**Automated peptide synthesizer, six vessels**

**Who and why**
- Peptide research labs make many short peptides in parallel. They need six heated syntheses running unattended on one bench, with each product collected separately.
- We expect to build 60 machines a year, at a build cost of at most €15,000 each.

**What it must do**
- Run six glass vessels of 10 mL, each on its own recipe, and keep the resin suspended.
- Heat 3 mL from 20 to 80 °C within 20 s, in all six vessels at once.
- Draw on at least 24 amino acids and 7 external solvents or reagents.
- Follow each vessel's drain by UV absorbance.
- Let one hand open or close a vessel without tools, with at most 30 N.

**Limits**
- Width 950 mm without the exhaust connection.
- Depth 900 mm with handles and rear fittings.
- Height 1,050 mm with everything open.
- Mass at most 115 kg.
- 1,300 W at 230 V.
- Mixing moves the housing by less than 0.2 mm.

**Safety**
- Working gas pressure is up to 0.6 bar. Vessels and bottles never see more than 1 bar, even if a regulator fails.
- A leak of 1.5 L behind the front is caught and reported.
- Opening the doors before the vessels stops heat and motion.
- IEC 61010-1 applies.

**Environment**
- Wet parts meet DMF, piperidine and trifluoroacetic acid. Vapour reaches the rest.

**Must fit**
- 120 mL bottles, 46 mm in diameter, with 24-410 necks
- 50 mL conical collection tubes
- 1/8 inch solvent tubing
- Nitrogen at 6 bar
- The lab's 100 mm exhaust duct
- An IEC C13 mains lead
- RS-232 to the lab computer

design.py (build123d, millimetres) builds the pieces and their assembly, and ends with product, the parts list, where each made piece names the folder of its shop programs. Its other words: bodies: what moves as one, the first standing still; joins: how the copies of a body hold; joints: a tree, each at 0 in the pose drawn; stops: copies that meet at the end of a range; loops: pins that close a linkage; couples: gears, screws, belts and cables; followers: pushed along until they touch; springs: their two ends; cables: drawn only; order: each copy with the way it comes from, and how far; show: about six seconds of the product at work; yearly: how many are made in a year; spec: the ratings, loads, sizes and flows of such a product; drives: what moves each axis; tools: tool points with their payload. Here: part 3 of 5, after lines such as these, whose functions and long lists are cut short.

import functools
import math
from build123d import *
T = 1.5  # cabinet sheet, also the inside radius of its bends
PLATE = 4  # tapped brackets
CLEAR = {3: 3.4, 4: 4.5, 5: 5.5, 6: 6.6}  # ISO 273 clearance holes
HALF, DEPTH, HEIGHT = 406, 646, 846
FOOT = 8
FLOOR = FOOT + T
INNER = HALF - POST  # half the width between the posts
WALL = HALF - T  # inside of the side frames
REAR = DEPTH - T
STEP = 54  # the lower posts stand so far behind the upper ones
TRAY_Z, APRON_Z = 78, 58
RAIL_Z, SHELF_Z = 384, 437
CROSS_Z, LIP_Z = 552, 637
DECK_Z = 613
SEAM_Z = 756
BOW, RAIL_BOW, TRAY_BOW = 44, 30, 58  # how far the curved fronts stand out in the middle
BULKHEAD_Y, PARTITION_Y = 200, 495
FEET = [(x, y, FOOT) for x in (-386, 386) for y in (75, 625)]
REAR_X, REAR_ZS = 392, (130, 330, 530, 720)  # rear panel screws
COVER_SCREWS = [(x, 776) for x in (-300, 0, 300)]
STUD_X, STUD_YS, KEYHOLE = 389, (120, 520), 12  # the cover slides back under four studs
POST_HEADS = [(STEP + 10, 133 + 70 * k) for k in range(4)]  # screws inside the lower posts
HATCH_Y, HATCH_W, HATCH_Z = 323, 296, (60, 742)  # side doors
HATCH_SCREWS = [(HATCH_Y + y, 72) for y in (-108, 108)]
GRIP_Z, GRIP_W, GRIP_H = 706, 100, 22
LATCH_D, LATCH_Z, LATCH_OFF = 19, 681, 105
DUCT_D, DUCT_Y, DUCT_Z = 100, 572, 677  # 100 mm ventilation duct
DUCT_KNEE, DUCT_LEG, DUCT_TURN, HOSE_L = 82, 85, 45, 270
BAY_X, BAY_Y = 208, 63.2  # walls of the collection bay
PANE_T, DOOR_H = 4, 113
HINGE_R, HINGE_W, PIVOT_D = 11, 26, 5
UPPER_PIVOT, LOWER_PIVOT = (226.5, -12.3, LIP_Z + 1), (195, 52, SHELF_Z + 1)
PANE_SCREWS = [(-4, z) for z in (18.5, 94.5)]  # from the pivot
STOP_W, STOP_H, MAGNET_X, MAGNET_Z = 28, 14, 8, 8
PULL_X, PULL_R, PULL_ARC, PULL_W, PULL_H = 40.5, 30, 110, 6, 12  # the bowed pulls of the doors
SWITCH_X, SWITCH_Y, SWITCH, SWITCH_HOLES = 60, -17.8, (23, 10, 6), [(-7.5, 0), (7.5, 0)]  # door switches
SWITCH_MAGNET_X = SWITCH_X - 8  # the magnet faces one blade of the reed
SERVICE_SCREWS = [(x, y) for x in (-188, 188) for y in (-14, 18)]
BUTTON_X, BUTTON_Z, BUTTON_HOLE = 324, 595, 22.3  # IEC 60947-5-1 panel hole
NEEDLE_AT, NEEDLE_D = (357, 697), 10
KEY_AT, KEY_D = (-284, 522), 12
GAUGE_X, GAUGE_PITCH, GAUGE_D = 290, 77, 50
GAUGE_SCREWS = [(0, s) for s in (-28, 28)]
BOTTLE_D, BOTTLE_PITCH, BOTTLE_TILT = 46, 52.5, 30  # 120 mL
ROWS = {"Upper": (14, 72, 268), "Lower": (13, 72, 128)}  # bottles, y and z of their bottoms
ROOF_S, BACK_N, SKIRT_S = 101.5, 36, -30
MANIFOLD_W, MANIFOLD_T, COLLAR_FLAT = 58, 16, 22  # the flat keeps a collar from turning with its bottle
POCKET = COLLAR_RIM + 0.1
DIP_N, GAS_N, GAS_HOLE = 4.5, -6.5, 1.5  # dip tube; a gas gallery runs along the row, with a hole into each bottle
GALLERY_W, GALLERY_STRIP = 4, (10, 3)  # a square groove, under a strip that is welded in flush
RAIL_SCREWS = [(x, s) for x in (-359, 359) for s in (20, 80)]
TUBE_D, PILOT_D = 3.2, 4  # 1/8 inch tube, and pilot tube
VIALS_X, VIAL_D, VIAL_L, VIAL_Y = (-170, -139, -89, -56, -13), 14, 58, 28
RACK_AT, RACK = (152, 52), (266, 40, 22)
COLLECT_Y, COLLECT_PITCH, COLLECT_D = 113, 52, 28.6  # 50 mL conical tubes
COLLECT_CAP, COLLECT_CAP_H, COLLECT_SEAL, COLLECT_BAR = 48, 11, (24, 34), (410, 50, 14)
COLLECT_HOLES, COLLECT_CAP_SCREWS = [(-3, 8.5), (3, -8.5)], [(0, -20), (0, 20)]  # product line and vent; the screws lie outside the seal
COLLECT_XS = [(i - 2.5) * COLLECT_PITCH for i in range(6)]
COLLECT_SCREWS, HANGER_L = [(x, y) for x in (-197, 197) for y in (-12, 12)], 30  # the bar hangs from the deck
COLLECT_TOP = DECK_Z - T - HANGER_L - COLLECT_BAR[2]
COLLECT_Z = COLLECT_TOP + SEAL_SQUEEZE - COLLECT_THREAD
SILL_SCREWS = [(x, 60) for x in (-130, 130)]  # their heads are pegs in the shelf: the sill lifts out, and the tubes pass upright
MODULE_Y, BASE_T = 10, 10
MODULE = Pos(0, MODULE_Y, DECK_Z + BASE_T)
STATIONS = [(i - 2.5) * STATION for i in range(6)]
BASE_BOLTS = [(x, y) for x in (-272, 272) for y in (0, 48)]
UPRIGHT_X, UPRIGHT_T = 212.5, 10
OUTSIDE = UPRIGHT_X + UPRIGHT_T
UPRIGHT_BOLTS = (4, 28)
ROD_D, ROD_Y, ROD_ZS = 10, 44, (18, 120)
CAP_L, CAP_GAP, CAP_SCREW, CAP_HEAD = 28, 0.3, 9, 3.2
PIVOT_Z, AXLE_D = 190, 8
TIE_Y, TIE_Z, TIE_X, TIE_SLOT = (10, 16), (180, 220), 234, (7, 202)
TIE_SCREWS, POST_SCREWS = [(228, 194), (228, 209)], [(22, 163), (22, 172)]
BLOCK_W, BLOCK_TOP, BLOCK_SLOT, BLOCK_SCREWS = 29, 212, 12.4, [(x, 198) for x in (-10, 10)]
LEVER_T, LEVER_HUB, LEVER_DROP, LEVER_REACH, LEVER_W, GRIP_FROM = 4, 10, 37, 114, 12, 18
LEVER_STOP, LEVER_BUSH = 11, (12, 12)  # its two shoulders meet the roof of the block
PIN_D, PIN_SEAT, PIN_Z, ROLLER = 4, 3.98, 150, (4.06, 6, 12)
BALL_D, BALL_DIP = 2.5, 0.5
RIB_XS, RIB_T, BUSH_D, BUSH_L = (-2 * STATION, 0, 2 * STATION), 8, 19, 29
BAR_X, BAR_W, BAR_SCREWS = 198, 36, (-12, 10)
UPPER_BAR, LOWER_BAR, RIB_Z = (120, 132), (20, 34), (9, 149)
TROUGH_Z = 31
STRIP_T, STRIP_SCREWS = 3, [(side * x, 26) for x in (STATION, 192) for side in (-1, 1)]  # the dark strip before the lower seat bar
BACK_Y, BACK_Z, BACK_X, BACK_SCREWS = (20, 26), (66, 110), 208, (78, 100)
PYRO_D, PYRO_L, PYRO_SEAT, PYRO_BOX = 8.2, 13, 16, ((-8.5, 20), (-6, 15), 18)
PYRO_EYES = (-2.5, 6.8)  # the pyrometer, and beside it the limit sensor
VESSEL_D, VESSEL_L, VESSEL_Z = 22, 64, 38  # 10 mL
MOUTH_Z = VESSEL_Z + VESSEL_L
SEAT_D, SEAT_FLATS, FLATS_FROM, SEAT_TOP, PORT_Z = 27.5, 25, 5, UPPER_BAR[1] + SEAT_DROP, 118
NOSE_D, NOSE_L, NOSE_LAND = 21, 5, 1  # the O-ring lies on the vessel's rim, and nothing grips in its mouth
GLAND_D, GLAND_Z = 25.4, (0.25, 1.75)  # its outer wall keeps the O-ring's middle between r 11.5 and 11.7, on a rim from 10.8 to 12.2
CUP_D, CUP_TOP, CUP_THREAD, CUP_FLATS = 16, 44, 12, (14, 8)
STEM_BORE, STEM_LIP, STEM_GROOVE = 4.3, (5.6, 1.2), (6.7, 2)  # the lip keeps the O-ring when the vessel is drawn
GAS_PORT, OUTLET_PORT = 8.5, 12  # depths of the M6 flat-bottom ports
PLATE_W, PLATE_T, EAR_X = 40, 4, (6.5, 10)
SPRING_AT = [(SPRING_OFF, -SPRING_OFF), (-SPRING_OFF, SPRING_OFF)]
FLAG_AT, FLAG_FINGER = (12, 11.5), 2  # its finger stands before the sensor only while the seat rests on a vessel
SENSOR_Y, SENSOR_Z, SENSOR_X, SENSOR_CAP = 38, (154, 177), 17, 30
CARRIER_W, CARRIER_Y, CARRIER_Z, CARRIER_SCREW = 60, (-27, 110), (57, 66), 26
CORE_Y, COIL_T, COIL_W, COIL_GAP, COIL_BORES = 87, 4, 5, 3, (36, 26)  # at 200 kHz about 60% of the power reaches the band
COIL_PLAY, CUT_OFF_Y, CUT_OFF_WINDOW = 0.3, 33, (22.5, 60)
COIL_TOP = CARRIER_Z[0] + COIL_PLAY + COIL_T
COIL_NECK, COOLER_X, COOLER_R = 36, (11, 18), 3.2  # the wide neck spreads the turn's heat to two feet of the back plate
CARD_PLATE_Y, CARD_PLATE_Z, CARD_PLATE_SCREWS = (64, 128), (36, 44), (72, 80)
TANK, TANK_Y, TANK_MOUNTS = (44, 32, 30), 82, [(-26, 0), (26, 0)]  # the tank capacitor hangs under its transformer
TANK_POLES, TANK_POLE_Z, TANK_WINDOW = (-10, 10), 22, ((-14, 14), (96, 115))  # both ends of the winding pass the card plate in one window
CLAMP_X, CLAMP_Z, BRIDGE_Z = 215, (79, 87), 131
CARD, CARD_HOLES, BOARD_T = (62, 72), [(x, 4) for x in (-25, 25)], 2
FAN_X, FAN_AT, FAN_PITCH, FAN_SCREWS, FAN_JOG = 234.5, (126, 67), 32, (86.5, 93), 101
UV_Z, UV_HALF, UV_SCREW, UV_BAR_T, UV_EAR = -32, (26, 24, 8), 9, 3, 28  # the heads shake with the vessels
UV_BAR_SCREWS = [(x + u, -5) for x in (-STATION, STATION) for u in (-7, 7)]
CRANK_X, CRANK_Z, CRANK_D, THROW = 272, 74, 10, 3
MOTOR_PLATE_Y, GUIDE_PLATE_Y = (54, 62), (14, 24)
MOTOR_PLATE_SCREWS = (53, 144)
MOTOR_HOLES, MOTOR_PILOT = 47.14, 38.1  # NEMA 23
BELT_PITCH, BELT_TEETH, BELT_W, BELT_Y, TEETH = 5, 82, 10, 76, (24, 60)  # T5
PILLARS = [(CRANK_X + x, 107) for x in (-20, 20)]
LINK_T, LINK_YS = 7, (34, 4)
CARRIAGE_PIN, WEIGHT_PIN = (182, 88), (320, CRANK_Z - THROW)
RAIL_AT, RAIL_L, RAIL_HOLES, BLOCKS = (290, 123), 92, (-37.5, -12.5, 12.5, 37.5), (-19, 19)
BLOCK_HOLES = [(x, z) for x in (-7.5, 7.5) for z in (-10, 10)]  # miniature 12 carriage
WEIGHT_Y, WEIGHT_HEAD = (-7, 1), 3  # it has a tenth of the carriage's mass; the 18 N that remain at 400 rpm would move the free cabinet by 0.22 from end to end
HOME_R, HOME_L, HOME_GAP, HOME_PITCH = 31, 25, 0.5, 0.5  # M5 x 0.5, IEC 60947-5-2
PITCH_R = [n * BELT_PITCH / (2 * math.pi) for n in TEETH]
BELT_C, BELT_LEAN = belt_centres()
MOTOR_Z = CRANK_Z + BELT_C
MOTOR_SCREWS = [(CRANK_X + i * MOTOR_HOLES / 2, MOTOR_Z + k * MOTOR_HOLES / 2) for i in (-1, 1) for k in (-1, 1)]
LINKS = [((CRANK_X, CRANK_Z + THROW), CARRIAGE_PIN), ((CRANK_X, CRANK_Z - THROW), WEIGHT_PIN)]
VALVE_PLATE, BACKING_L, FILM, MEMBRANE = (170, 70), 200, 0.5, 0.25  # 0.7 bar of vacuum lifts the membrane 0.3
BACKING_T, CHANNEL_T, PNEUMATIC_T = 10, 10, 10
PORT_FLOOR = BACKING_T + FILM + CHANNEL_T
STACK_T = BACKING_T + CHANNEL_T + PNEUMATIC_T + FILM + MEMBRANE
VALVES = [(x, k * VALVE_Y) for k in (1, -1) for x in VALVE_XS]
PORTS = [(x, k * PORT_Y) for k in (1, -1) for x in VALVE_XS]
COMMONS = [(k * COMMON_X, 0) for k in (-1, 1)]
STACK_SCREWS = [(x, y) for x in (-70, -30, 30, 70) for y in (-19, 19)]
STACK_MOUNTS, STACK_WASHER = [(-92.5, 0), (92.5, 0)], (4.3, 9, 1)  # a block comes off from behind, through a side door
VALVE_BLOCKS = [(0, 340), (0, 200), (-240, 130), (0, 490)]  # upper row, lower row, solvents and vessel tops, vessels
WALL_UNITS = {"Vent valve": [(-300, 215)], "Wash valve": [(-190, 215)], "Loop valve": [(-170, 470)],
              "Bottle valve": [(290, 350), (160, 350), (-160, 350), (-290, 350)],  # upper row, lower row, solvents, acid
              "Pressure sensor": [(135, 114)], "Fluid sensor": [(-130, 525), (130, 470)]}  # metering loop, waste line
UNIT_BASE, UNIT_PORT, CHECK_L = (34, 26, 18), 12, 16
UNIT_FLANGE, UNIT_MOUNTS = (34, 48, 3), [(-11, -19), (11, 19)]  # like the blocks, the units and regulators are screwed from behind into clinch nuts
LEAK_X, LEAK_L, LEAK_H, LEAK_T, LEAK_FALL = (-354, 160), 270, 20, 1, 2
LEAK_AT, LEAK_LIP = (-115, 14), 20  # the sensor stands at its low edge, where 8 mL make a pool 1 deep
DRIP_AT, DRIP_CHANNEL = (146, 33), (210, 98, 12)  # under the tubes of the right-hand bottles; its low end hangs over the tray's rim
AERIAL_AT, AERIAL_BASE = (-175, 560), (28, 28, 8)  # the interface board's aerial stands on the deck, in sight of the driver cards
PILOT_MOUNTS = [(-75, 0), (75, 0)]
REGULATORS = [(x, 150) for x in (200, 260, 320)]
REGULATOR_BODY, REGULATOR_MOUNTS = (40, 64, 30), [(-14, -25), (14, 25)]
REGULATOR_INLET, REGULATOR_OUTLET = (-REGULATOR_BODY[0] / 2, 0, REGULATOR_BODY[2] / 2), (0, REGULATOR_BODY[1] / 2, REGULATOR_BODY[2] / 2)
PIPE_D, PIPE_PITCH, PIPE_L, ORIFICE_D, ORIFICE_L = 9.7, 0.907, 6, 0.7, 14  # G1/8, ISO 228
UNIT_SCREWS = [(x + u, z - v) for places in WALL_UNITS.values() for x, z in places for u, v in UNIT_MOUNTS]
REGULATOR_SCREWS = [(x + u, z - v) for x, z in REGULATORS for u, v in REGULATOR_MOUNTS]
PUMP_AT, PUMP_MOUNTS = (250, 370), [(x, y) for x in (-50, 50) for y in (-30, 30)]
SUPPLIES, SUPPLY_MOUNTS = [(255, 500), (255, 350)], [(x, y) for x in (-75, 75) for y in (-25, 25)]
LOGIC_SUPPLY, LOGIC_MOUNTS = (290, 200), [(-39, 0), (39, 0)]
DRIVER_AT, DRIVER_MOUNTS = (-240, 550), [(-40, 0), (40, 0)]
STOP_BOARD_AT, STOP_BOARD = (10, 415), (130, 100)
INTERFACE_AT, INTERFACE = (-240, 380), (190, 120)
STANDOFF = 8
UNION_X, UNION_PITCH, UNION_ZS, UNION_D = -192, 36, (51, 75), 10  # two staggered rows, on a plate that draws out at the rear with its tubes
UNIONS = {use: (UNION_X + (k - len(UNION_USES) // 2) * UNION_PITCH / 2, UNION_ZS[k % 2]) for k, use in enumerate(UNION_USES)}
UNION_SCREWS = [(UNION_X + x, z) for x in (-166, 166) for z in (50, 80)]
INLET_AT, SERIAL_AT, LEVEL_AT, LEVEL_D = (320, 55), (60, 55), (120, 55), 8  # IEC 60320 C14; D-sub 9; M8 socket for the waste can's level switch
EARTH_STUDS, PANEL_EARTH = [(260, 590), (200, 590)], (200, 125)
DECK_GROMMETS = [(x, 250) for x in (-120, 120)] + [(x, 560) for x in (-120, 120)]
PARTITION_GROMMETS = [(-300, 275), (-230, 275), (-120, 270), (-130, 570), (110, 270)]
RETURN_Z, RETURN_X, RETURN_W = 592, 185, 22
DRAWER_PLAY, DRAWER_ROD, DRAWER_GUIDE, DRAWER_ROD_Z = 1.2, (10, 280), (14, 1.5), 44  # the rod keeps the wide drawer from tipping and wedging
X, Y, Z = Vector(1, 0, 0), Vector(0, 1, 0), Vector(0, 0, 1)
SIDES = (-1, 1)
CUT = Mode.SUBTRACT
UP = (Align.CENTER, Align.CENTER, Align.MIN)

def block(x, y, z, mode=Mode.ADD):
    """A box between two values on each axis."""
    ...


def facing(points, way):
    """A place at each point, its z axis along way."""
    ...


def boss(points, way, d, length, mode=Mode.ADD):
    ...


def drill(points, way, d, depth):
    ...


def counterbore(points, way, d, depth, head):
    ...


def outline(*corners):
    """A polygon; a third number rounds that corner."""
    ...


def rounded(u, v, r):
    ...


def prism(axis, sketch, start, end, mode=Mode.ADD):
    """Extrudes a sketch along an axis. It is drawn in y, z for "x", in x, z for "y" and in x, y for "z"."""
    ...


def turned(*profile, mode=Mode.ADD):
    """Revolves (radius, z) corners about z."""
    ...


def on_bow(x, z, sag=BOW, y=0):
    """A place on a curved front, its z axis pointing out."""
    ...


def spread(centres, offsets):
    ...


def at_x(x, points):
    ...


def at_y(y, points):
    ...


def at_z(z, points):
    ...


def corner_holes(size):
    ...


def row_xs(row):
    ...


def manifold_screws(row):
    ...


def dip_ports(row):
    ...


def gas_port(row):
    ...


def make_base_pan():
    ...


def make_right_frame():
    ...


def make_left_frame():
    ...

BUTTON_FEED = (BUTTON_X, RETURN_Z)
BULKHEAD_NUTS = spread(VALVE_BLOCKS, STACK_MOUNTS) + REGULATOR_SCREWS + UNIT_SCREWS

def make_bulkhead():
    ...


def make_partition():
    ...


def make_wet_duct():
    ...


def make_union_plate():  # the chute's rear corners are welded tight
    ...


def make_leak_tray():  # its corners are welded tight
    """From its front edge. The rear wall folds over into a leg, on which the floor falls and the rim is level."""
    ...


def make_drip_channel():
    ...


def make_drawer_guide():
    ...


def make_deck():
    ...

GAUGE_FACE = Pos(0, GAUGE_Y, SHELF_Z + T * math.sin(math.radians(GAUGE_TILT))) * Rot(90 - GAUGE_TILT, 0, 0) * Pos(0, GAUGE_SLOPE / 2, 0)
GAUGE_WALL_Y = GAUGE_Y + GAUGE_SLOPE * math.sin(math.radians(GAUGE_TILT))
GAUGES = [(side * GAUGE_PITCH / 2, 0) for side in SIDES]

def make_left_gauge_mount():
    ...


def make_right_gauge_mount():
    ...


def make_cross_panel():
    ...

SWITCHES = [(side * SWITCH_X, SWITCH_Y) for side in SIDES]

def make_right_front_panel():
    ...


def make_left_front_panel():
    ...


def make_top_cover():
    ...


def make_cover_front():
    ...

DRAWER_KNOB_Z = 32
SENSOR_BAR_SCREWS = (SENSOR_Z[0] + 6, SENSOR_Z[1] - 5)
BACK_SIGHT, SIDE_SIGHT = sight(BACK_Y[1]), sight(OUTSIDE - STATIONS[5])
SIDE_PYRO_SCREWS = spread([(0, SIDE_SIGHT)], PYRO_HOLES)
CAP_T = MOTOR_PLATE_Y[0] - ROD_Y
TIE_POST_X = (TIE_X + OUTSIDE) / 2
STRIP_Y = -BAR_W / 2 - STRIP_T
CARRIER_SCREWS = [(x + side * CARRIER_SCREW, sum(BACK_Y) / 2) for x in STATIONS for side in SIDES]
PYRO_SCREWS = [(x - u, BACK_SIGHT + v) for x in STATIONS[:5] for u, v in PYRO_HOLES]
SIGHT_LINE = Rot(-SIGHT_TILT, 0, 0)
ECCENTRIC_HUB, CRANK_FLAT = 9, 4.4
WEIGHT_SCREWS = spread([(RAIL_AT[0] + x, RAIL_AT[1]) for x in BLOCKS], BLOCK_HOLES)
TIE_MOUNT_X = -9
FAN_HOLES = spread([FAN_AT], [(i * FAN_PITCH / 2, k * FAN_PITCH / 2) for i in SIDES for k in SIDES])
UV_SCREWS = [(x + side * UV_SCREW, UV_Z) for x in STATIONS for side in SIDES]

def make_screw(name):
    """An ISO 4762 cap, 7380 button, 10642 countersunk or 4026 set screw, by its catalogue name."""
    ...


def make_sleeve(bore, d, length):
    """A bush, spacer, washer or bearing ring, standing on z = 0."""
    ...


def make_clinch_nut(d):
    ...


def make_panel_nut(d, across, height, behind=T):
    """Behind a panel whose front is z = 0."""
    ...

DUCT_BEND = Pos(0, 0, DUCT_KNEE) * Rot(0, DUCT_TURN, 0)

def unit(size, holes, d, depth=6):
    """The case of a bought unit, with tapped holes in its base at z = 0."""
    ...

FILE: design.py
def make_tank_capacitor():
    """Its insulated flange lies on z = 0, and its poles face +y."""
    with BuildPart() as capacitor:
        Box(*TANK, align=UP)
        Box(TANK[0] + 16, TANK[1], 3, align=UP)
        drill(at_z(0, TANK_MOUNTS), Z, CLEAR[3], 3)
        drill([(x, TANK[1] / 2, TANK_POLE_Z) for x in TANK_POLES], -Y, 4, 8)
    return capacitor.part


def make_tie_mount():
    with BuildPart() as mount:
        prism("z", rounded((TIE_MOUNT_X - 5, 5), (-5, 5), 2), 0, 2)
        block((TIE_MOUNT_X - 4, TIE_MOUNT_X + 4), (-5, 5), (2, 5))
        block((TIE_MOUNT_X - 2.5, TIE_MOUNT_X + 2.5), (-5, 5), (1.5, 3.5), CUT)
        drill([(0, 0, 0)], Z, CLEAR[3], 2)
    return mount.part


def make_fan():
    with BuildPart() as fan:
        prism("z", rounded((-20, 20), (-20, 20), 3), 0, 15)
        drill([(0, 0, 0)], Z, 37.4, 15)
        boss([(0, 0, 0)], Z, 20, 14)
        with PolarLocations(14, 3):  # struts
            Box(11, 2, 2, align=UP)
        with Locations([Rot(0, 0, 360 * k / 7) * Pos(13.5, 0, 8) * Rot(40, 0, 0) for k in range(7)]):
            Box(8.4, 9, 0.8)
        drill([(i * FAN_PITCH / 2, k * FAN_PITCH / 2, 0) for i in SIDES for k in SIDES], Z, 3.5, 15)
    return fan.part


def make_motor():
    """Its flange lies on z = 0, its leads leave toward +x."""
    corners = [(i * MOTOR_HOLES / 2, k * MOTOR_HOLES / 2) for i in SIDES for k in SIDES]
    with BuildPart() as motor:
        prism("z", rounded((-28.2, 28.2), (-28.2, 28.2), 4), -41, 0)
        for x, y in corners:
            prism("z", Pos(x * 1.2, y * 1.2) * rounded((-9.5, 9.5), (-9.5, 9.5), 4), -41, -5, CUT)
        boss([(0, 0, 0)], Z, MOTOR_PILOT, 1.6)
        block((28, 37), (-12, 12), (-38, -20))
        drill(at_z(0, corners), -Z, 5.1, 5)
        drill([(0, 0, -10)], Z, 6.4, 12)
    return motor.part


def make_motor_shaft():
    with BuildPart() as shaft:
        boss([(0, 0, -10)], Z, 6.35, 31)
        block((-4, -2.675), (-4, 4), (6, 21), CUT)
    return shaft.part


BELT_RUN = BELT_C * math.cos(BELT_LEAN)


def pulley_rim(which):
    """The T5 teeth of a pulley, turned to meet the belt's."""
    r, count = PITCH_R[which] - 0.5, TEETH[which]
    phase = math.degrees(math.pi / 2 - BELT_LEAN - (BELT_PITCH / 2 - which * BELT_RUN) / PITCH_R[which])
    with BuildSketch() as rim:
        Circle(r - 0.02)
        with PolarLocations(r, count, phase):
            add(outline((0.3, -1.7), (0.3, 1.7), (-1.95, 0.9), (-1.95, -0.9)), mode=CUT)
    return rim.sketch


def make_motor_pulley():
    with BuildPart() as pulley:
        prism("z", pulley_rim(0), -6, 6)
        boss([(0, 0, -7.5), (0, 0, 6)], Z, 42, 1.5)
        boss([(0, 0, -7.5)], -Z, 22, 6)
        drill([(0, 0, 7.5)], -Z, 32, 0.8)  # the flange's rim stands proud
        drill([(0, 0, -14)], Z, 6.35, 22)
        drill([(0, 0, -10.5)], -X, 4, 12)
    return pulley.part


def make_crank_pulley():
    with BuildPart() as pulley:
        prism("z", pulley_rim(1), -6, 6)
        drill([(0, 0, 6)], -Z, 78, 3)
        boss([(0, 0, 3)], Z, 35, 12)
        drill([(0, 0, -6)], Z, CRANK_D, 21)
        drill([(0, 0, 10.5)], -X, 4, 18)
        drill([(0, -HOME_R, -6)], Z, 8, 12)  # drilled after purchase for the home sensor
    return pulley.part


def belt_point(s, h):
    """So far along the belt from the motor pulley, and so far outside its pitch line."""
    (r1, r2), a = PITCH_R, BELT_LEAN
    wrap = r2 * (math.pi - 2 * a)
    if s < BELT_RUN:
        return (r1 + h) * math.sin(a) + s * math.cos(a), (r1 + h) * math.cos(a) - s * math.sin(a)
    if s < BELT_RUN + wrap:
        t = math.pi / 2 - a - (s - BELT_RUN) / r2
        return BELT_C + (r2 + h) * math.cos(t), (r2 + h) * math.sin(t)
    s -= BELT_RUN + wrap
    if s < BELT_RUN:
        return BELT_C + (r2 + h) * math.sin(a) - s * math.cos(a), -(r2 + h) * math.cos(a) - s * math.sin(a)
    t = a - math.pi / 2 - (s - BELT_RUN) / r1
    return (r1 + h) * math.cos(t), (r1 + h) * math.sin(t)


def make_belt():
    tooth = [(-1.325, -0.5), (-0.888, -1.7), (0.888, -1.7), (1.325, -0.5)]
    one, two = belt_point(0, 0.5), belt_point(BELT_RUN, 0.5)
    with BuildPart() as belt:
        with BuildSketch():
            with BuildLine():
                Line(one, two)
                ThreePointArc(two, (BELT_C + PITCH_R[1] + 0.5, 0), (two[0], -two[1]))
                Line((two[0], -two[1]), (one[0], -one[1]))
                ThreePointArc((one[0], -one[1]), (-PITCH_R[0] - 0.5, 0), one)
            make_face()
            Polygon(*[belt_point((k + 0.5) * BELT_PITCH + u, h) for k in range(BELT_TEETH) for u, h in tooth][::-1], align=None, mode=CUT)
        extrude(amount=BELT_W / 2, both=True)
    return belt.part


def make_profile_rail():
    with BuildPart() as rail:
        Box(RAIL_L, 12, 8, align=UP)
        counterbore([(x, 0, 8) for x in RAIL_HOLES], -Z, 3, 8, 4.5)
    return rail.part


def make_rail_block():
    with BuildPart() as carriage:
        block((-17.35, 17.35), (-13.5, 13.5), (3, 13))
        block((-20, 20), (-6.02, 6.02), (0, 8.02), CUT)
        drill(at_z(13, BLOCK_HOLES), -Z, 3, 3.5)
    return carriage.part


# ================================================================ bought fluidics and electrics
def make_pilot_manifold():
    with BuildPart() as manifold:
        add(unit((170, 36, 40), PILOT_MOUNTS, 4, 8))
        for x, y in VALVES:  # one solenoid a station
            block((x - 7.5, x + 7.5), (math.copysign(18, y), math.copysign(42, y)), (4, 30))
        boss(at_z(40, VALVES), Z, 7, 5)
        drill(at_z(45, VALVES), -Z, PILOT_D + 0.2, 12)  # push-in ports
    return manifold.part


def make_regulator():
    """The supply enters at the -x side; the outlet has one port, at the +y end."""
    with BuildPart() as regulator:
        Box(*REGULATOR_BODY, align=UP)
        turned((0, 30), (17, 30), (14, 55), (16, 56), (16, 78), (0, 80))
        drill(at_z(0, REGULATOR_MOUNTS), Z, CLEAR[4], REGULATOR_BODY[2])
        drill([REGULATOR_INLET], X, PIPE_D, PIPE_L + 2)
        drill([REGULATOR_OUTLET], -Y, PIPE_D, PIPE_L + 2)
    return regulator.part


def make_restrictor():
    with BuildPart() as orifice:
        add(make_panel_nut(TUBE_D, 14, -ORIFICE_L, 0))
        boss([(0, 0, 0)], -Z, PIPE_D, PIPE_L)
        drill([(0, 0, 0)], -Z, ORIFICE_D, PIPE_L)
    return orifice.part


def make_relief_valve():
    """It blows off through four holes in its barrel."""
    with BuildPart() as valve:
        add(make_panel_nut(6, 14, -6, 0))
        turned((3, -PIPE_L), (PIPE_D / 2, -PIPE_L), (PIPE_D / 2, 3), (6.5, 3), (6.5, 24), (0, 24), (0, 8), (3, 8))
        for way in (X, -X, Y, -Y):
            drill([way * 3 + Z * 12], way, 4, 4)
    return valve.part


def flanged(size):
    """The body of a bought unit, on a flange with two holes."""
    with BuildPart() as body:
        Box(*size, align=UP)
        Box(*UNIT_FLANGE, align=UP)
        drill(at_z(0, UNIT_MOUNTS), Z, CLEAR[4], UNIT_FLANGE[2])
    return body.part


def make_solenoid_valve(*checked):
    """Its three ports lie in the body's sides, and the leads leave the top of the coil; check valves screw in on the sides named."""
    with BuildPart() as valve:
        add(flanged(UNIT_BASE))
        boss([(0, 0, UNIT_BASE[2])], Z, 25, 28)
        for side in checked:
            drill([(side * UNIT_BASE[0] / 2, 0, UNIT_PORT)], -side * X, 6, 7)
    return valve.part


def make_check_valve():
    with BuildPart() as valve:
        add(make_panel_nut(2, 10, -CHECK_L, 0))
        boss([(0, 0, -6)], Z, 6, CHECK_L)
    return valve.part


def make_pressure_sensor():
    with BuildPart() as sensor:
        add(flanged(UNIT_BASE))
        boss([(0, 0, UNIT_BASE[2])], Z, 22, 28)
    return sensor.part


def make_fluid_sensor():
    """It looks across the tube that runs through it."""
    with BuildPart() as sensor:
        add(flanged((UNIT_BASE[0], 14, UNIT_BASE[2])))
        drill([(0, -7, UNIT_PORT)], Y, TUBE_D + 0.1, 14)
    return sensor.part


def make_level_socket():
    with BuildPart() as plug:
        add(make_panel_nut(5, 11, -3, 0))
        boss([(0, 0, -12)], Z, LEVEL_D, 24)
        drill([(0, 0, 12)], -Z, 6, 8)
    return plug.part

def make_pump():
    with BuildPart() as pump:
        boss(at_z(0, PUMP_MOUNTS), Z, 16, 15)  # rubber mounts
        block((-60, 60), (-40, 40), (15, 19))
        block((5, 55), (-30, 30), (19, 105))
        boss([(5, 0, 50)], -X, 60, 75)
        drill(at_z(0, PUMP_MOUNTS), Z, 4, 8)
    return pump.part


def make_supply(size, holes):
    """Its screw terminals lie in a step at -x."""
    length, width, height = size
    with BuildPart() as supply:
        add(unit(size, holes, 4, 5))
        block((-length / 2, 17 - length / 2), (-width / 2, width / 2), (height / 2, height), CUT)
        with Locations([(x, 0, height) for x in range(-30, 51, 10)]):
            Box(4, width - 40, 2, mode=CUT)
    return supply.part


def make_union():
    with BuildPart() as union:
        add(make_panel_nut(TUBE_D, 14, -12, 0))
        boss([(0, 0, 0)], -Z, UNION_D, 14)
        drill([(0, 0, 0)], -Z, TUBE_D, 14)
    return union.part


def make_inlet():
    with BuildPart() as inlet:
        prism("z", outline((-15.5, -25.7), (15.5, -25.7), (25, 0, 4), (15.5, 25.7), (-15.5, 25.7), (-25, 0, 4)), 0, 3)
        prism("z", rounded((-13.6, 13.6), (-23.6, 23.6), 1.5), -30, 0)
        block((-12, 12), (3, 20), (-14, 3), CUT)
        block((-9, 9), (-21, -9), (3, 6))  # rocker
        drill([(-20, 0, 0), (20, 0, 0)], Z, CLEAR[3], 3)
    return inlet.part


SERIAL_HOLES = [(-12.5, 0), (12.5, 0)]


def make_serial_socket():
    with BuildPart() as plug:
        add(unit((31, 12.5, 10), SERIAL_HOLES, 3, 8))
        prism("z", outline((-8.4, -4, 1), (8.4, -4, 1), (7, 4, 1), (-7, 4, 1)), -6, 0)
    return plug.part


def make_ring_terminal():
    with BuildPart() as terminal:
        add(make_sleeve(4.3, 8, 0.8))
        block((3, 18), (-2, 2), (0, 0.8))
        block((9, 18), (-2, 2), (0, 4))
    return terminal.part


# ================================================================ where every copy stands
HERE = [Location()]
ROW = {row: Pos(0, y, z) * Rot(-BOTTLE_TILT, 0, 0) for row, (_, y, z) in ROWS.items()}
STATION_AT = [MODULE * Pos(x, 0, 0) for x in STATIONS]
GAUGE_PLATES = [Pos(side * GAUGE_X, 0, 0) * GAUGE_FACE for side in SIDES]
PIVOTS = [Pos(side * x, y, z) for x, y, z in (UPPER_PIVOT, LOWER_PIVOT) for side in SIDES]  # upper left, upper right, lower left, lower right
HINGE_POSTS = [p if k % 2 else p * Pos(0, 0, DOOR_H) * Rot(0, 180, 0) for k, p in enumerate(PIVOTS)]
PANES = [p if k % 2 else p * Pos(0, -2 * HINGE_R - PANE_T, 0) * Rot(0, 0, 180) for k, p in enumerate(PIVOTS)]
DUCT = Plane((-HALF, DUCT_Y, DUCT_Z), x_dir=-Z, z_dir=-X).location
BUTTON = on_bow(BUTTON_X, BUTTON_Z)
STACKS = facing(at_y(BULKHEAD_Y + T, VALVE_BLOCKS), Y)
BELT = MODULE * Plane((CRANK_X, BELT_Y, MOTOR_Z), x_dir=-Z, z_dir=Y).location
ECCENTRICS = [MODULE * facing([(x, y, z)], Y)[0] * Rot(0, 0, turn) for ((x, z), _), y, turn in zip(LINKS, LINK_YS, (0, 180))]
LINK_AT = [MODULE * Plane((a[0], y, a[1]), x_dir=(b[0] - a[0], 0, b[1] - a[1]), z_dir=Y).location for (a, b), y in zip(LINKS, LINK_YS)]
GUIDE = MODULE * facing([(RAIL_AT[0], GUIDE_PLATE_Y[0], RAIL_AT[1])], -Y)[0]
MID_UPRIGHT = UPRIGHT_X + UPRIGHT_T / 2
PANEL_Y = PARTITION_Y + T


def within(frames, places):
    """Each of the places, in each of the frames."""
    return [frame * place for frame in frames for place in places]


def on_module(points, way=Z):
    return within([MODULE], facing(points, way))


def at_stations(*point, way=Z):
    return within(STATION_AT, facing([point], way))


def on_partition(points, off=0):
    """Seen from behind, with y up."""
    return [Plane((x, PANEL_Y + off, z), x_dir=-X, z_dir=Y).location for x, z in points]


def on_hatches(points, z=0):
    return [place for side in SIDES for place in facing([(side * (HALF + z), y, h) for y, h in points], side * X)]


LATCHES = [(HATCH_Y + side * LATCH_OFF, LATCH_Z) for side in SIDES]
BOARD_POSTS = spread([STOP_BOARD_AT], corner_holes(STOP_BOARD)) + spread([INTERFACE_AT], corner_holes(INTERFACE))
GAUGE_AT = within(GAUGE_PLATES, [Pos(x, y, T) for x, y in GAUGES])
SMALL_ENDS = [(b[0], y + 1, b[1]) for (_, b), y in zip(LINKS, LINK_YS)]
CRANK_BEARINGS = [(CRANK_X, y, CRANK_Z) for y in (MOTOR_PLATE_Y[0], GUIDE_PLATE_Y[1] - 6)]
REAR_SCREWS = [(side * REAR_X, z) for side in SIDES for z in REAR_ZS] + COVER_SCREWS
STUDS = [(side * STUD_X, y) for side in SIDES for y in STUD_YS]
INLET_SCREWS = spread([INLET_AT], [(-20, 0), (20, 0)])
KEY = facing([(KEY_AT[0], GAUGE_WALL_Y, KEY_AT[1])], -Y)
EARTHS = facing(at_z(FLOOR, EARTH_STUDS), Z) + facing(at_y(REAR, [PANEL_EARTH]), -Y)
VALVE_PORTS = within(STACKS, [Pos(p) for p in at_z(PORT_FLOOR, PORTS + COMMONS)])
PLUNGER_Z = PIVOT_Z + LEVER_HUB - BALL_DIP
UNITS = {name: facing(at_y(BULKHEAD_Y + T, places), Y) for name, places in WALL_UNITS.items()}
PYROMETERS = [at * Plane((0, BACK_Y[1], BACK_SIGHT), x_dir=-X, z_dir=Y).location for at in STATION_AT[:5]] + [MODULE * Plane((OUTSIDE, 0, SIDE_SIGHT), x_dir=Y, z_dir=X).location]
HANGERS = spread([(0, COLLECT_Y)], COLLECT_SCREWS)
COLLECT_HEADS = [Pos(x, COLLECT_Y, COLLECT_TOP) for x in COLLECT_XS]
VENTED = UNITS["Bottle valve"] + UNITS["Vent valve"]
REGULATOR_AT = facing(at_y(BULKHEAD_Y + T, REGULATORS), Y)
TANKS = within(STATION_AT, [Pos(0, TANK_Y, CARD_PLATE_Z[0]) * Rot(0, 180, 0)])
TANK_LUGS = within(TANKS, [Plane((x, TANK[1] / 2, TANK_POLE_Z), x_dir=-Z, z_dir=Y).location for x in TANK_POLES])
LEAK_TRAY = Pos(0, BULKHEAD_Y + 3, FLOOR + 2 * LEAK_T) * Rot(LEAK_FALL, 0, 0) * Pos(0, -2 * LEAK_T, -2 * LEAK_T)  # it tilts about its front bend

AT = {
    "Base pan": HERE, "Left frame": HERE, "Right frame": HERE, "Bulkhead": HERE, "Partition": HERE, "Deck": HERE, "Left gauge mount": HERE, "Right gauge mount": HERE,
    "Cross panel": HERE, "Left front panel": HERE, "Right front panel": HERE, "Top cover": HERE, "Cover front": HERE, "Rear panel": HERE,
    "Wet duct": HERE, "Service cover": [Pos(0, 0, CROSS_Z)], "Drawer guide": facing([(0, BULKHEAD_Y + T, DRAWER_ROD_Z)], Y), "Drawer rod": facing([(0, BULKHEAD_Y, DRAWER_ROD_Z)], Y),
    "Bulkhead nut": facing(at_y(BULKHEAD_Y, BULKHEAD_NUTS), -Y), "Service nut": facing(at_z(CROSS_Z + T, SERVICE_SCREWS), Z),
    "Door switch": facing(at_z(LIP_Z, SWITCHES), Z), "Switch nut": facing(at_z(LIP_Z - T, spread(SWITCHES, SWITCH_HOLES)), -Z),
    "Door frame": [Pos(-WALL, 0, 0), Pos(WALL - T, 0, 0)],
    "Cheek": [Pos(-INNER - T, 0, 0), Pos(INNER, 0, 0)], "Cheek nut": [place for side in SIDES for place in facing(at_x(side * (INNER + T), POST_HEADS), side * X)],
    "Bay wall": [Pos(-BAY_X - T, 0, 0), Pos(BAY_X, 0, 0)],
    "Tray": [Pos(0, STEP, TRAY_Z)], "Apron": [Pos(0, STEP, 0)], "Rail": [Pos(0, STEP, 0)], "Shelf": [Pos(0, STEP, SHELF_Z)],
    "Cross floor": [Pos(0, 0, CROSS_Z)], "Cross lip": [Pos(0, 0, LIP_Z)],
    "Door stop": [Pos(0, y - HINGE_R, z - 1) for _, y, z in (UPPER_PIVOT, LOWER_PIVOT)],
    "Rail bracket": within(ROW.values(), [Pos(x, BACK_N, 0) for x, _ in RAIL_SCREWS[::2]]),
    "Duct collar": [DUCT], "Elbow": [DUCT], "Elbow clamp": [DUCT * Pos(0, 0, 8) * Rot(0, 0, 70)],
    "Hose": [DUCT * DUCT_BEND * Pos(0, 0, DUCT_LEG - 30)], "Hose clamp": [DUCT * DUCT_BEND * Pos(0, 0, DUCT_LEG - 20)],
    "Cover runner": [Pos(side * STUD_X, 0, SEAM_Z) for side in SIDES],
    "Foot": [Pos(p) for p in FEET],
    "Grommet": facing(at_z(DECK_Z, DECK_GROMMETS), Z) + facing(at_y(PANEL_Y, PARTITION_GROMMETS), Y),
    "Feed grommet": facing(at_y(BULKHEAD_Y + T, [BUTTON_FEED]) + at_y(GAUGE_WALL_Y + T, [BUTTON_FEED]), Y),
    "Frame nut": facing(at_y(REAR - T, REAR_SCREWS[:8]), -Y) + facing(at_z(SEAM_Z - T, STUDS), -Z)
    + [place for side in SIDES for place in facing(at_x(side * (WALL - T), HATCH_SCREWS), -side * X)],
    "Earth nut": within(EARTHS, facing([(0, 0, -T)], -Z)), "Edge strip": facing([(0, BULKHEAD_Y + T, RETURN_Z)], Y),
    "Cover nut": facing(at_y(REAR - T, COVER_SCREWS), -Y),
    "Small nut": facing(at_y(REAR, INLET_SCREWS), -Y) + within(GAUGE_PLATES, facing(at_z(-T, GAUGE_SCREWS), -Z)),
    "Cover stud": facing(at_z(SEAM_Z - T + 0.9, STUDS), Z),
    "Side door": [Pos(side * HALF, HATCH_Y, 0) * Rot(0, 0, 90 - 90 * side) for side in SIDES],
    "Grip": on_hatches([(HATCH_Y, GRIP_Z)]), "Latch": on_hatches(LATCHES), "Latch nut": on_hatches(LATCHES),
    "Latch tongue": [place * Rot(0, 0, 0 if k % 2 else 180) for k, place in enumerate(on_hatches(LATCHES))],
    "Drawer pan": [Pos(0, STEP, FLOOR)], "Drawer front": [Pos(0, STEP, 0)], "Drawer knob": [on_bow(0, DRAWER_KNOB_Z, TRAY_BOW, STEP)],
    "Hinge post": HINGE_POSTS, "Upper pane": PANES[:2], "Lower pane": PANES[2:],
    "Door magnet": facing([(side * MAGNET_X, y - HINGE_R, z + MAGNET_Z) for _, y, z in (UPPER_PIVOT, LOWER_PIVOT) for side in SIDES], -Y),
    "Switch magnet": facing([(side * SWITCH_MAGNET_X, UPPER_PIVOT[1] - HINGE_R, UPPER_PIVOT[2] + MAGNET_Z) for side in SIDES], -Y),
    "Door pull": [Plane((side * PULL_X, y - HINGE_R - PANE_T, z + DOOR_H / 2), x_dir=side * X, z_dir=-Y).location for _, y, z in (UPPER_PIVOT, LOWER_PIVOT) for side in SIDES],
    "Door washer": within(PIVOTS, [Pos(0, 0, -1)]),
    "Door pivot": within(PIVOTS, [Rot(180, 0, 0), Pos(0, 0, DOOR_H)]),
    "Gauge plate": GAUGE_PLATES, "Gauge": GAUGE_AT, "Gauge dial": GAUGE_AT, "Gauge pointer": GAUGE_AT, "Gauge nut": GAUGE_AT,
    "Gauge glass": within(GAUGE_AT, [Pos(0, 0, 4.8)]),
    "Stop legend": [BUTTON], "Stop button": [BUTTON], "Stop head": [BUTTON], "Stop nut": [BUTTON], "Stop contacts": [BUTTON],
    "Needle valve": facing(at_y(0, [NEEDLE_AT]), -Y), "Needle valve nut": facing(at_y(0, [NEEDLE_AT]), -Y),
    "Key switch": KEY, "Key": [KEY[0] * Rot(0, 0, 35)], "Key switch nut": KEY,
    **{f"{row} bottle rail": [ROW[row]] for row in ROWS},
    **{f"{row} manifold": [ROW[row] * Pos(0, 0, ROOF_S)] for row in ROWS},
    "Bottle seal": [ROW[row] * Pos(x, 0, ROOF_S + POCKET) for row in ROWS for x in row_xs(row)],
    "Bottle collar": [ROW[row] * Pos(x, 0, ROOF_S) for row in ROWS for x in row_xs(row)],
    "Bottle": [ROW[row] * Pos(x, 0, 0) for row in ROWS for x in row_xs(row)],
    **{f"{row} gallery strip": [ROW[row] * Pos(0, GAS_N, ROOF_S + MANIFOLD_T - GALLERY_STRIP[1] / 2)] for row in ROWS},
    "Manifold fitting": [ROW[row] * Pos(x, n, ROOF_S + MANIFOLD_T - GAS_PORT) for row in ROWS for x, n in dip_ports(row)],
    "Gallery fitting": [ROW[row] * Pos(0, -GAS_PORT, ROOF_S) * facing([gas_port(row)], Y)[0] for row in ROWS],
    "Collection manifold": [Pos(0, COLLECT_Y, COLLECT_TOP)], "Hanger": facing(at_z(DECK_Z - T - HANGER_L, HANGERS), Z),
    "Collection tube": [Pos(x, COLLECT_Y, COLLECT_Z) for x in COLLECT_XS], "Collection cap": COLLECT_HEADS, "Collection seal": COLLECT_HEADS,
    "Collection fitting": within(COLLECT_HEADS, [Pos(p) for p in at_z(COLLECT_BAR[2] - GAS_PORT, COLLECT_HOLES)]),
    "Sill": [Pos(0, SILL_SCREWS[0][1], SHELF_Z)],
    "Vial": facing([(x, VIAL_Y, TRAY_Z + VIAL_D / 2) for x in VIALS_X], Y), "Vial rack": [Pos(*RACK_AT, TRAY_Z)],
    # reactor module
    **{name: [MODULE] for name in ("Module base", "Tie bar", "Sensor bar", "Upper seat bar", "Lower seat bar", "Back plate", "Motor plate", "Guide plate", "Counterweight",
                                   "Card plate", "Core clamp", "Cable bridge", "UV bar", "Front strip")},
    "Left upright": [MODULE * Pos(-UPRIGHT_X, 0, 0)], "Right upright": [MODULE * Pos(UPRIGHT_X, 0, 0)],
    "Tie post": [MODULE * Pos(side * TIE_POST_X, 0, 0) for side in SIDES],
    "Guide rod": on_module([(0, ROD_Y, z) for z in ROD_ZS], X), "Lever axle": on_module([(0, 0, PIVOT_Z)], X),
    "Rod cap": on_module([(side * MID_UPRIGHT, ROD_Y, ROD_ZS[1]) for side in SIDES]),
    "Lever block": STATION_AT, "Lever": at_stations(0, 0, PIVOT_Z), "Lever grip": at_stations(0, 0, PIVOT_Z), "Lever bush": at_stations(-LEVER_BUSH[1] / 2, 0, PIVOT_Z, way=X),
    "Plunger": at_stations(0, 0, PLUNGER_Z + 0.8), "Plunger ball": at_stations(0, 0, PLUNGER_Z + BALL_D / 2),
    "Seat sensor": at_stations(SENSOR_X, SENSOR_Y, sum(SENSOR_Z) / 2, way=-Y), "Sensor cap": at_stations(SENSOR_X, 0, 0),
    "Rib": [MODULE * Pos(x, 0, 0) for x in RIB_XS],
    "Linear bush": on_module([(x - BUSH_L / 2, ROD_Y, z) for x in RIB_XS for z in ROD_ZS], X),
    "Lower seat": at_stations(0, 0, TROUGH_Z), "Stem seal": at_stations(0, 0, CUP_TOP - STEM_LIP[1] - STEM_GROOVE[1] / 2), "Outlet fitting": at_stations(0, 0, LOWER_BAR[0] + OUTLET_PORT, way=-Z),
    "Vessel": at_stations(0, 0, VESSEL_Z), "Upper seat": at_stations(0, 0, MOUTH_Z), "Mouth seal": at_stations(0, 0, MOUTH_Z + GLAND_Z[1] / 2),
    "Gas fitting": at_stations(0, SEAT_FLATS / 2 - GAS_PORT, PORT_Z, way=Y), "Nose screw": at_stations(0, 0, MOUTH_Z - NOSE_L, way=-Z),
    "Seat plate": at_stations(0, 0, SEAT_TOP), "Cam pin": at_stations(-EAR_X[1], 0, PIN_Z, way=X), "Flag": at_stations(*FLAG_AT, SEAT_TOP + PLATE_T),
    "Cam roller": at_stations(-ROLLER[2] / 2, 0, PIN_Z, way=X),
    "Clamp spring": within(STATION_AT, [Pos(p) for p in at_z(SEAT_TOP + PLATE_T, SPRING_AT)]),
    "Guide bush": within(STATION_AT, [Pos(p) for p in at_z(SEAT_TOP, SPRING_AT)]),
    "Spring post": within(STATION_AT, [Pos(p) for p in at_z(UPPER_BAR[1], SPRING_AT)]),
    "Coil carrier": at_stations(0, 0, CARRIER_Z[0]), "Induction coil": at_stations(0, 0, CARRIER_Z[0] + COIL_PLAY),
    "Thermal cut-off": at_stations(0, CUT_OFF_Y, COIL_TOP),
    "Thermal pad": within(STATION_AT, [Pos(side * sum(COOLER_X) / 2, sum(BACK_Y) / 2, COIL_TOP) for side in SIDES]),
    "Pyrometer housing": PYROMETERS, **{name: within(PYROMETERS, [SIGHT_LINE * Pos(x, 0, PYRO_SEAT)]) for name, x in zip(("Pyrometer", "Limit sensor"), PYRO_EYES)},
    "Transformer": at_stations(0, CORE_Y, CARD_PLATE_Z[1]), "Core cap": at_stations(0, CORE_Y, CARD_PLATE_Z[1] + 11), "Tank capacitor": TANKS, "Tank lug": TANK_LUGS,
    "Driver card": at_stations(0, CARD_PLATE_Y[1] + BOARD_T, CARD_PLATE_Z[0], way=-Y),
    "Tie mount": at_stations(0, CORE_Y, BRIDGE_Z), "Tie mount nut": at_stations(0, CORE_Y, BRIDGE_Z - T, way=-Z),
    "Fan bracket": [MODULE * Pos(0, 0, FAN_AT[1]) * Rot(0, turn, 0) for turn in (180, 0)],
    "Fan nut": [place for side in SIDES for place in on_module(at_x(side * (FAN_X - T), FAN_HOLES), -side * X)],
    "Fan": [on_module([(side * FAN_X, *FAN_AT)], side * X)[0] for side in SIDES],
    "UV half": at_stations(0, 0, UV_Z, way=Y) + at_stations(0, 0, UV_Z, way=-Y), "UV detector": at_stations(0, 0, UV_Z, way=Y), "UV emitter": at_stations(0, 0, UV_Z, way=-Y),
    "Shaker motor": on_module([(CRANK_X, MOTOR_PLATE_Y[0], MOTOR_Z)], Y), "Motor shaft": [BELT * Pos(0, 0, MOTOR_PLATE_Y[0] - BELT_Y)],
    "Motor pulley": [BELT], "Belt": [BELT], "Crank pulley": [BELT * Pos(BELT_C, 0, 0)],
    "Crank shaft": on_module([(CRANK_X, 0, CRANK_Z)], Y), "Eccentric": ECCENTRICS, "Shim": on_module([(CRANK_X, GUIDE_PLATE_Y[1], CRANK_Z)], Y),
    "Crank bearing inner": on_module(CRANK_BEARINGS, Y), "Crank bearing outer": on_module(CRANK_BEARINGS, Y),
    "Big end inner": ECCENTRICS, "Big end outer": ECCENTRICS, "Carriage link": LINK_AT[:1], "Weight link": LINK_AT[1:],
    "Small end inner": on_module(SMALL_ENDS, Y), "Small end outer": on_module(SMALL_ENDS, Y), "Damper": on_module(SMALL_ENDS, Y),
    "Long spacer": on_module(at_y(BACK_Y[1], [CARRIAGE_PIN]), Y), "Short spacer": on_module(at_y(WEIGHT_Y[1], [WEIGHT_PIN]), Y),
    "Pillar": on_module(at_y(GUIDE_PLATE_Y[1], PILLARS), Y),
    "Profile rail": [GUIDE], "Rail block": [GUIDE * Pos(x, 0, 0) for x in BLOCKS],
    "Home sensor": on_module([(CRANK_X + HOME_R, BELT_Y - 6 - HOME_GAP - HOME_L, CRANK_Z)], Y), "Home sensor nut": on_module([(CRANK_X + HOME_R, MOTOR_PLATE_Y[1], CRANK_Z)], Y),
    # fluidics and electrics
    "Backing plate": STACKS, "Protective sheet": within(STACKS, [Pos(0, 0, BACKING_T)]), "Channel plate": within(STACKS[:2], [Pos(0, 0, BACKING_T + FILM)]),
    "Split channel plate": within(STACKS[2:3], [Pos(0, 0, BACKING_T + FILM)]), "End channel plate": within(STACKS[3:], [Pos(0, 0, BACKING_T + FILM)]), "Port fitting": VALVE_PORTS[:-1],
    "Pilot fitting": within(STACKS, [Pos(p) for p in at_z(STACK_T, VALVES)]), "Stack washer": within(STACKS, [Pos(p) for p in at_z(STACK_T, STACK_SCREWS)]),
    **UNITS, "Check valve": within(UNITS["Bottle valve"], facing([(-UNIT_BASE[0] / 2, 0, UNIT_PORT)], -X)),
    "Vent check valve": within(VENTED, facing([(UNIT_BASE[0] / 2, 0, UNIT_PORT)], X)),
    "Restrictor": within(REGULATOR_AT[:1], facing([REGULATOR_INLET], -X)), "Relief valve": within(REGULATOR_AT[1:], facing([REGULATOR_OUTLET], Y)),
    "Drip channel": [Pos(DRIP_AT[0], BULKHEAD_Y + T, DRIP_AT[1]) * Rot(0, -LEAK_FALL, 0)],
    "Leak tray": [LEAK_TRAY], "Leak sensor": [LEAK_TRAY * Pos(*LEAK_AT, LEAK_T)],
    "Aerial": [Pos(*AERIAL_AT, DECK_Z)],
    "Level socket": facing(at_y(DEPTH, [LEVEL_AT]), Y), "Level socket nut": facing(at_y(DEPTH, [LEVEL_AT]), Y),
    "Membrane": within(STACKS, [Pos(0, 0, PORT_FLOOR)]), "Pneumatic plate": within(STACKS, [Pos(0, 0, STACK_T - PNEUMATIC_T)]),
    "Pilot manifold": facing(at_y(PARTITION_Y, VALVE_BLOCKS), -Y), "Regulator": REGULATOR_AT, "Vacuum pump": [Pos(*PUMP_AT, FLOOR)],
    "Heater supply": facing(at_y(PANEL_Y, SUPPLIES), Y), "Logic supply": facing(at_y(PANEL_Y, [LOGIC_SUPPLY]), Y), "Stepper driver": on_partition([DRIVER_AT]),
    "Stop board": on_partition([STOP_BOARD_AT], STANDOFF - T), "Interface board": on_partition([INTERFACE_AT], STANDOFF - T),
    "Standoff": facing(at_y(PARTITION_Y, BOARD_POSTS), Y),
    "Union plate": HERE, "Union plate nut": facing(at_y(REAR, UNION_SCREWS), -Y), **{name: facing(at_y(DEPTH + T, [place for use, place in UNIONS.items() if use != "nitrogen"]), Y) for name in ("Union", "Union nut")},
    **{name: facing(at_y(DEPTH + T, [UNIONS["nitrogen"]]), Y) for name in ("Nitrogen union", "Nitrogen union nut")},
    "Mains inlet": facing(at_y(DEPTH, [INLET_AT]), Y), "Serial socket": facing(at_y(REAR, [SERIAL_AT]), -Y), "Earth terminal": EARTHS,
    "Earth washer": within(EARTHS, [Pos(0, 0, 0.8)]),
}

# each screw: its standard, and its places with z pointing out of the head; the spring posts and door pivots take thread lock too
SCREWS = {
    "Rear screw": ("ISO7380 M4x6", facing(at_y(DEPTH, REAR_SCREWS), Y)),
    "Cheek screw": ("ISO7380 M3x5", [place for side in SIDES for place in facing(at_x(side * INNER, POST_HEADS), -side * X)]),
    "Side door screw": ("ISO7380 M4x6", on_hatches(HATCH_SCREWS)),
    "Knob screw": ("ISO7380 M4x8", [AT["Drawer knob"][0] * Pos(0, 0, -T) * Rot(180, 0, 0)]),
    "Pane screw": ("ISO7380 M4x10", within(HINGE_POSTS, facing(at_y(-HINGE_R - PANE_T, PANE_SCREWS), -Y))),
    "Gauge plate screw": ("ISO7380 M3x5", within(GAUGE_PLATES, facing(at_z(T, GAUGE_SCREWS), Z))),
    "Manifold screw": ("ISO7380 M4x10", [place for row in ROWS for place in within([ROW[row]], facing(at_z(ROOF_S - T, manifold_screws(row)), -Z))]),
    "Bottle rail screw": ("ISO7380 M4x6", within(ROW.values(), facing(at_y(BACK_N - T, RAIL_SCREWS), -Y))),
    "Collection screw": ("ISO7380 M4x8", facing(at_z(DECK_Z, HANGERS), Z)),
    "Collection cap screw": ("ISO4762 M3x20", within(COLLECT_HEADS, facing(at_z(-COLLECT_CAP_H, COLLECT_CAP_SCREWS), -Z))),
    "Service cover screw": ("ISO7380 M3x5", facing(at_z(CROSS_Z - T, SERVICE_SCREWS), -Z)),
    "Door switch screw": ("ISO7380 M3x10", facing(at_z(LIP_Z + SWITCH[2], spread(SWITCHES, SWITCH_HOLES)), Z)),
    "Drawer rod screw, thread lock": ("ISO7380 M4x10", facing([(0, BULKHEAD_Y - T, DRAWER_ROD_Z)], -Y)),
    "Sill screw": ("ISO4762 M4x8", facing(at_z(SHELF_Z, SILL_SCREWS), -Z)),
    "Module screw, thread lock": ("ISO4762 M6x10", on_module(at_z(-BASE_T - T, BASE_BOLTS), -Z)),
    "Upright screw, thread lock": ("ISO4762 M5x12", on_module([(side * MID_UPRIGHT, y, 5.5 - BASE_T) for side in SIDES for y in UPRIGHT_BOLTS], -Z)),
    "Tie post screw": ("ISO4762 M4x20", [place for side in SIDES for place in on_module(at_x(side * TIE_X, POST_SCREWS), side * X)]),
    "Tie bar screw": ("ISO4762 M4x16", on_module([(side * TIE_POST_X, TIE_Y[0], z) for side in SIDES for _, z in TIE_SCREWS], -Y)),
    "Lever block screw": ("ISO10642 M4x12", within(STATION_AT, facing(at_y(TIE_Y[1], BLOCK_SCREWS), Y))),
    "Axle set screw": ("ISO4026 M4x5", on_module([(side * MID_UPRIGHT, -AXLE_D / 2 + 0.02 - 5, PIVOT_Z) for side in SIDES], -Y)),
    "Rod set screw, thread lock": ("ISO4026 M4x8", on_module([(side * MID_UPRIGHT, ROD_Y, ROD_ZS[0] - ROD_D / 2 - 8) for side in SIDES], -Z)),
    "Rod cap screw, thread lock": ("ISO4762 M3x12", within(AT["Rod cap"], facing([(0, CAP_T - CAP_HEAD, side * CAP_SCREW) for side in SIDES], Y))),
    "Sensor bar screw": ("ISO7380 M3x8", on_module([(side * MID_UPRIGHT, SENSOR_Y + PLATE, z) for side in SIDES for z in SENSOR_BAR_SCREWS], Y)),
    "Seat sensor screw": ("ISO7380 M3x10", at_stations(SENSOR_X, SENSOR_Y + PLATE + T, sum(SENSOR_Z) / 2, way=Y)),
    "Upper bar screw, thread lock": ("ISO4762 M4x25", on_module([(x, y, RIB_Z[1]) for x in RIB_XS for y in BAR_SCREWS])),
    "Lower bar screw, thread lock": ("ISO4762 M4x16", on_module([(x, y, RIB_Z[0]) for x in RIB_XS for y in BAR_SCREWS], -Z)),
    "Strip screw, thread lock": ("ISO10642 M3x8", on_module(at_y(STRIP_Y, STRIP_SCREWS), -Y)),
    "Back plate screw, thread lock": ("ISO10642 M4x12", on_module([(x, BACK_Y[0], z) for x in RIB_XS for z in BACK_SCREWS], -Y)),
    "Pyrometer screw, thread lock": ("ISO10642 M3x12", on_module(at_y(BACK_Y[0], PYRO_SCREWS), -Y)),
    "Side pyrometer screw": ("ISO10642 M3x16", on_module(at_x(UPRIGHT_X, SIDE_PYRO_SCREWS), -X)),
    "Carrier screw, thread lock": ("ISO4762 M3x16", on_module(at_z(CARRIER_Z[0], CARRIER_SCREWS), -Z)),
    "Seat screw": ("ISO10642 M4x12", at_stations(0, 0, SEAT_TOP + PLATE_T)),
    "Flag screw, thread lock": ("ISO7380 M3x5", at_stations(*FLAG_AT, SEAT_TOP + PLATE_T + 1)),
    "Motor plate screw, thread lock": ("ISO4762 M5x16", on_module([(MID_UPRIGHT, MOTOR_PLATE_Y[1], z) for z in MOTOR_PLATE_SCREWS], Y)),
    "Motor screw, thread lock": ("ISO4762 M4x12", on_module(at_y(MOTOR_PLATE_Y[0] - 5, MOTOR_SCREWS), -Y)),
    "Pillar screw, thread lock": ("ISO10642 M4x16", on_module(at_y(MOTOR_PLATE_Y[1], PILLARS), Y) + on_module(at_y(GUIDE_PLATE_Y[0], PILLARS), -Y)),
    "Eccentric set screw, thread lock": ("ISO4026 M4x10", within(ECCENTRICS, facing([(0, THROW - CRANK_FLAT - 10, -ECCENTRIC_HUB / 2)], -Y))),
    "Motor pulley set screw, thread lock": ("ISO4026 M4x8", within([BELT], facing([(-2.675 - 8, 0, -10.5)], -X))),
    "Crank pulley set screw, thread lock": ("ISO4026 M4x10", within([BELT], facing([(BELT_C - CRANK_FLAT - 10, 0, 10.5)], -X))),
    "Carriage pin screw, thread lock": ("ISO4762 M5x20", within(AT["Small end inner"][:1], [Pos(0, 0, 5)])),
    "Weight pin screw, thread lock": ("ISO4762 M5x16", within(AT["Small end inner"][1:], [Pos(0, 0, 5)])),
    "Profile rail screw, thread lock": ("ISO4762 M3x12", [GUIDE * Pos(x, 0, 3.5) for x in RAIL_HOLES]),

    "Counterweight screw, thread lock": ("ISO4762 M3x8", on_module(at_y(WEIGHT_Y[0] + WEIGHT_HEAD, WEIGHT_SCREWS), -Y)),
    "Tank screw": ("ISO7380 M3x10", within(TANKS, facing(at_z(3, TANK_MOUNTS), Z))),
    "Tank lug screw, thread lock": ("ISO7380 M4x8", within(TANK_LUGS, [Pos(0, 0, 0.8)])),
    "Card plate screw": ("ISO4762 M4x16", on_module([(side * MID_UPRIGHT, y, CARD_PLATE_Z[1]) for side in SIDES for y in CARD_PLATE_SCREWS])),
    "Core screw": ("ISO4762 M4x50", at_stations(0, CORE_Y, CLAMP_Z[1])),
    "Bridge screw": ("ISO7380 M4x8", [on_module([(side * (CLAMP_X + T), CORE_Y, sum(CLAMP_Z) / 2)], side * X)[0] for side in SIDES]),
    "Tie mount screw": ("ISO7380 M3x8", at_stations(0, CORE_Y, BRIDGE_Z + 2)),
    "Card screw": ("ISO7380 M3x8", within(AT["Driver card"], facing(at_z(0, CARD_HOLES), -Z))),
    "Fan bracket screw": ("ISO4762 M3x6", [place for side in SIDES for place in on_module([(side * (OUTSIDE + T), y, sum(CARD_PLATE_Z) / 2) for y in FAN_SCREWS], side * X)]),
    "Fan screw": ("ISO4762 M3x20", [place for side in SIDES for place in on_module(at_x(side * (FAN_X + 15), FAN_HOLES), side * X)]),
    "UV bar screw, thread lock": ("ISO4762 M4x8", on_module(at_z(LOWER_BAR[0] - UV_BAR_T, UV_BAR_SCREWS), -Z)),
    "UV head screw, thread lock": ("ISO4762 M3x20", on_module(at_y(-UV_HALF[2], UV_SCREWS), -Y)),
    "Stack screw": ("ISO4762 M4x30", within(STACKS, facing(at_z(STACK_T + STACK_WASHER[2], STACK_SCREWS), Z))),
    "Valve block screw": ("ISO4762 M4x16", within(STACKS, facing(at_z(BACKING_T, STACK_MOUNTS), Z))),
    "Bulkhead screw": ("ISO4762 M4x8", facing(at_y(BULKHEAD_Y + T + UNIT_FLANGE[2], UNIT_SCREWS), Y)),
    "Regulator screw": ("ISO4762 M4x35", facing(at_y(BULKHEAD_Y + T + REGULATOR_BODY[2], REGULATOR_SCREWS), Y)),
    "Union plate screw": ("ISO7380 M4x6", facing(at_y(DEPTH + T, UNION_SCREWS), Y)),
    "Pilot screw": ("ISO7380 M4x8", facing(at_y(PANEL_Y, spread(VALVE_BLOCKS, PILOT_MOUNTS)), Y)),
    "Pump screw, thread lock": ("ISO7380 M4x8", facing(at_z(FOOT, spread([PUMP_AT], PUMP_MOUNTS)), -Z)),
    "Supply screw": ("ISO7380 M4x6", facing(at_y(PARTITION_Y, spread(SUPPLIES, SUPPLY_MOUNTS) + spread([LOGIC_SUPPLY], LOGIC_MOUNTS) + spread([DRIVER_AT], DRIVER_MOUNTS)), -Y)),
    "Board screw": ("ISO7380 M3x8", facing(at_y(PARTITION_Y + STANDOFF + BOARD_T, BOARD_POSTS), Y)),
    "Inlet screw": ("ISO7380 M3x8", facing(at_y(DEPTH + 3, INLET_SCREWS) + at_y(DEPTH, spread([SERIAL_AT], SERIAL_HOLES)), Y)),
    "Earth screw": ("ISO7380 M4x6", within(EARTHS, [Pos(0, 0, 1.7)])),
}
AT |= {name: places for name, (_, places) in SCREWS.items()}


def copies(name, piece):
    return [place * piece for place in AT[name]]


def screws(name):
    return copies(name, make_screw(SCREWS[name][0]))


if __name__ == "__main__":
    assembly = Compound(children=[
        *copies("Base pan", make_base_pan()),  # Base pan
        *copies("Left frame", make_left_frame()),  # Left frame
        *copies("Right frame", make_right_frame()),  # Right frame
        *copies("Bulkhead", make_bulkhead()),  # Bulkhead
        *copies("Partition", make_partition()),  # Partition
        *copies("Wet duct", make_wet_duct()),  # Wet duct
        *copies("Union plate", make_union_plate()),  # Union plate
        *copies("Union plate nut", make_clinch_nut(4)),  # Union plate nut
        *copies("Leak tray", make_leak_tray()),  # Leak tray
        *copies("Drip channel", make_drip_channel()),  # Drip channel
        *copies("Drawer guide", make_drawer_guide()),  # Drawer guide
        *copies("Deck", make_deck()),  # Deck
        *copies("Left gauge mount", make_left_gauge_mount()),  # Left gauge mount
        *copies("Right gauge mount", make_right_gauge_mount()),  # Right gauge mount
        *copies("Cross panel", make_cross_panel()),  # Cross panel
        *copies("Left front panel", make_left_front_panel()),  # Left front panel
        *copies("Right front panel", make_right_front_panel()),  # Right front panel
        *copies("Top cover", make_top_cover()),  # Top cover
        *copies("Cover front", make_cover_front()),  # Cover front
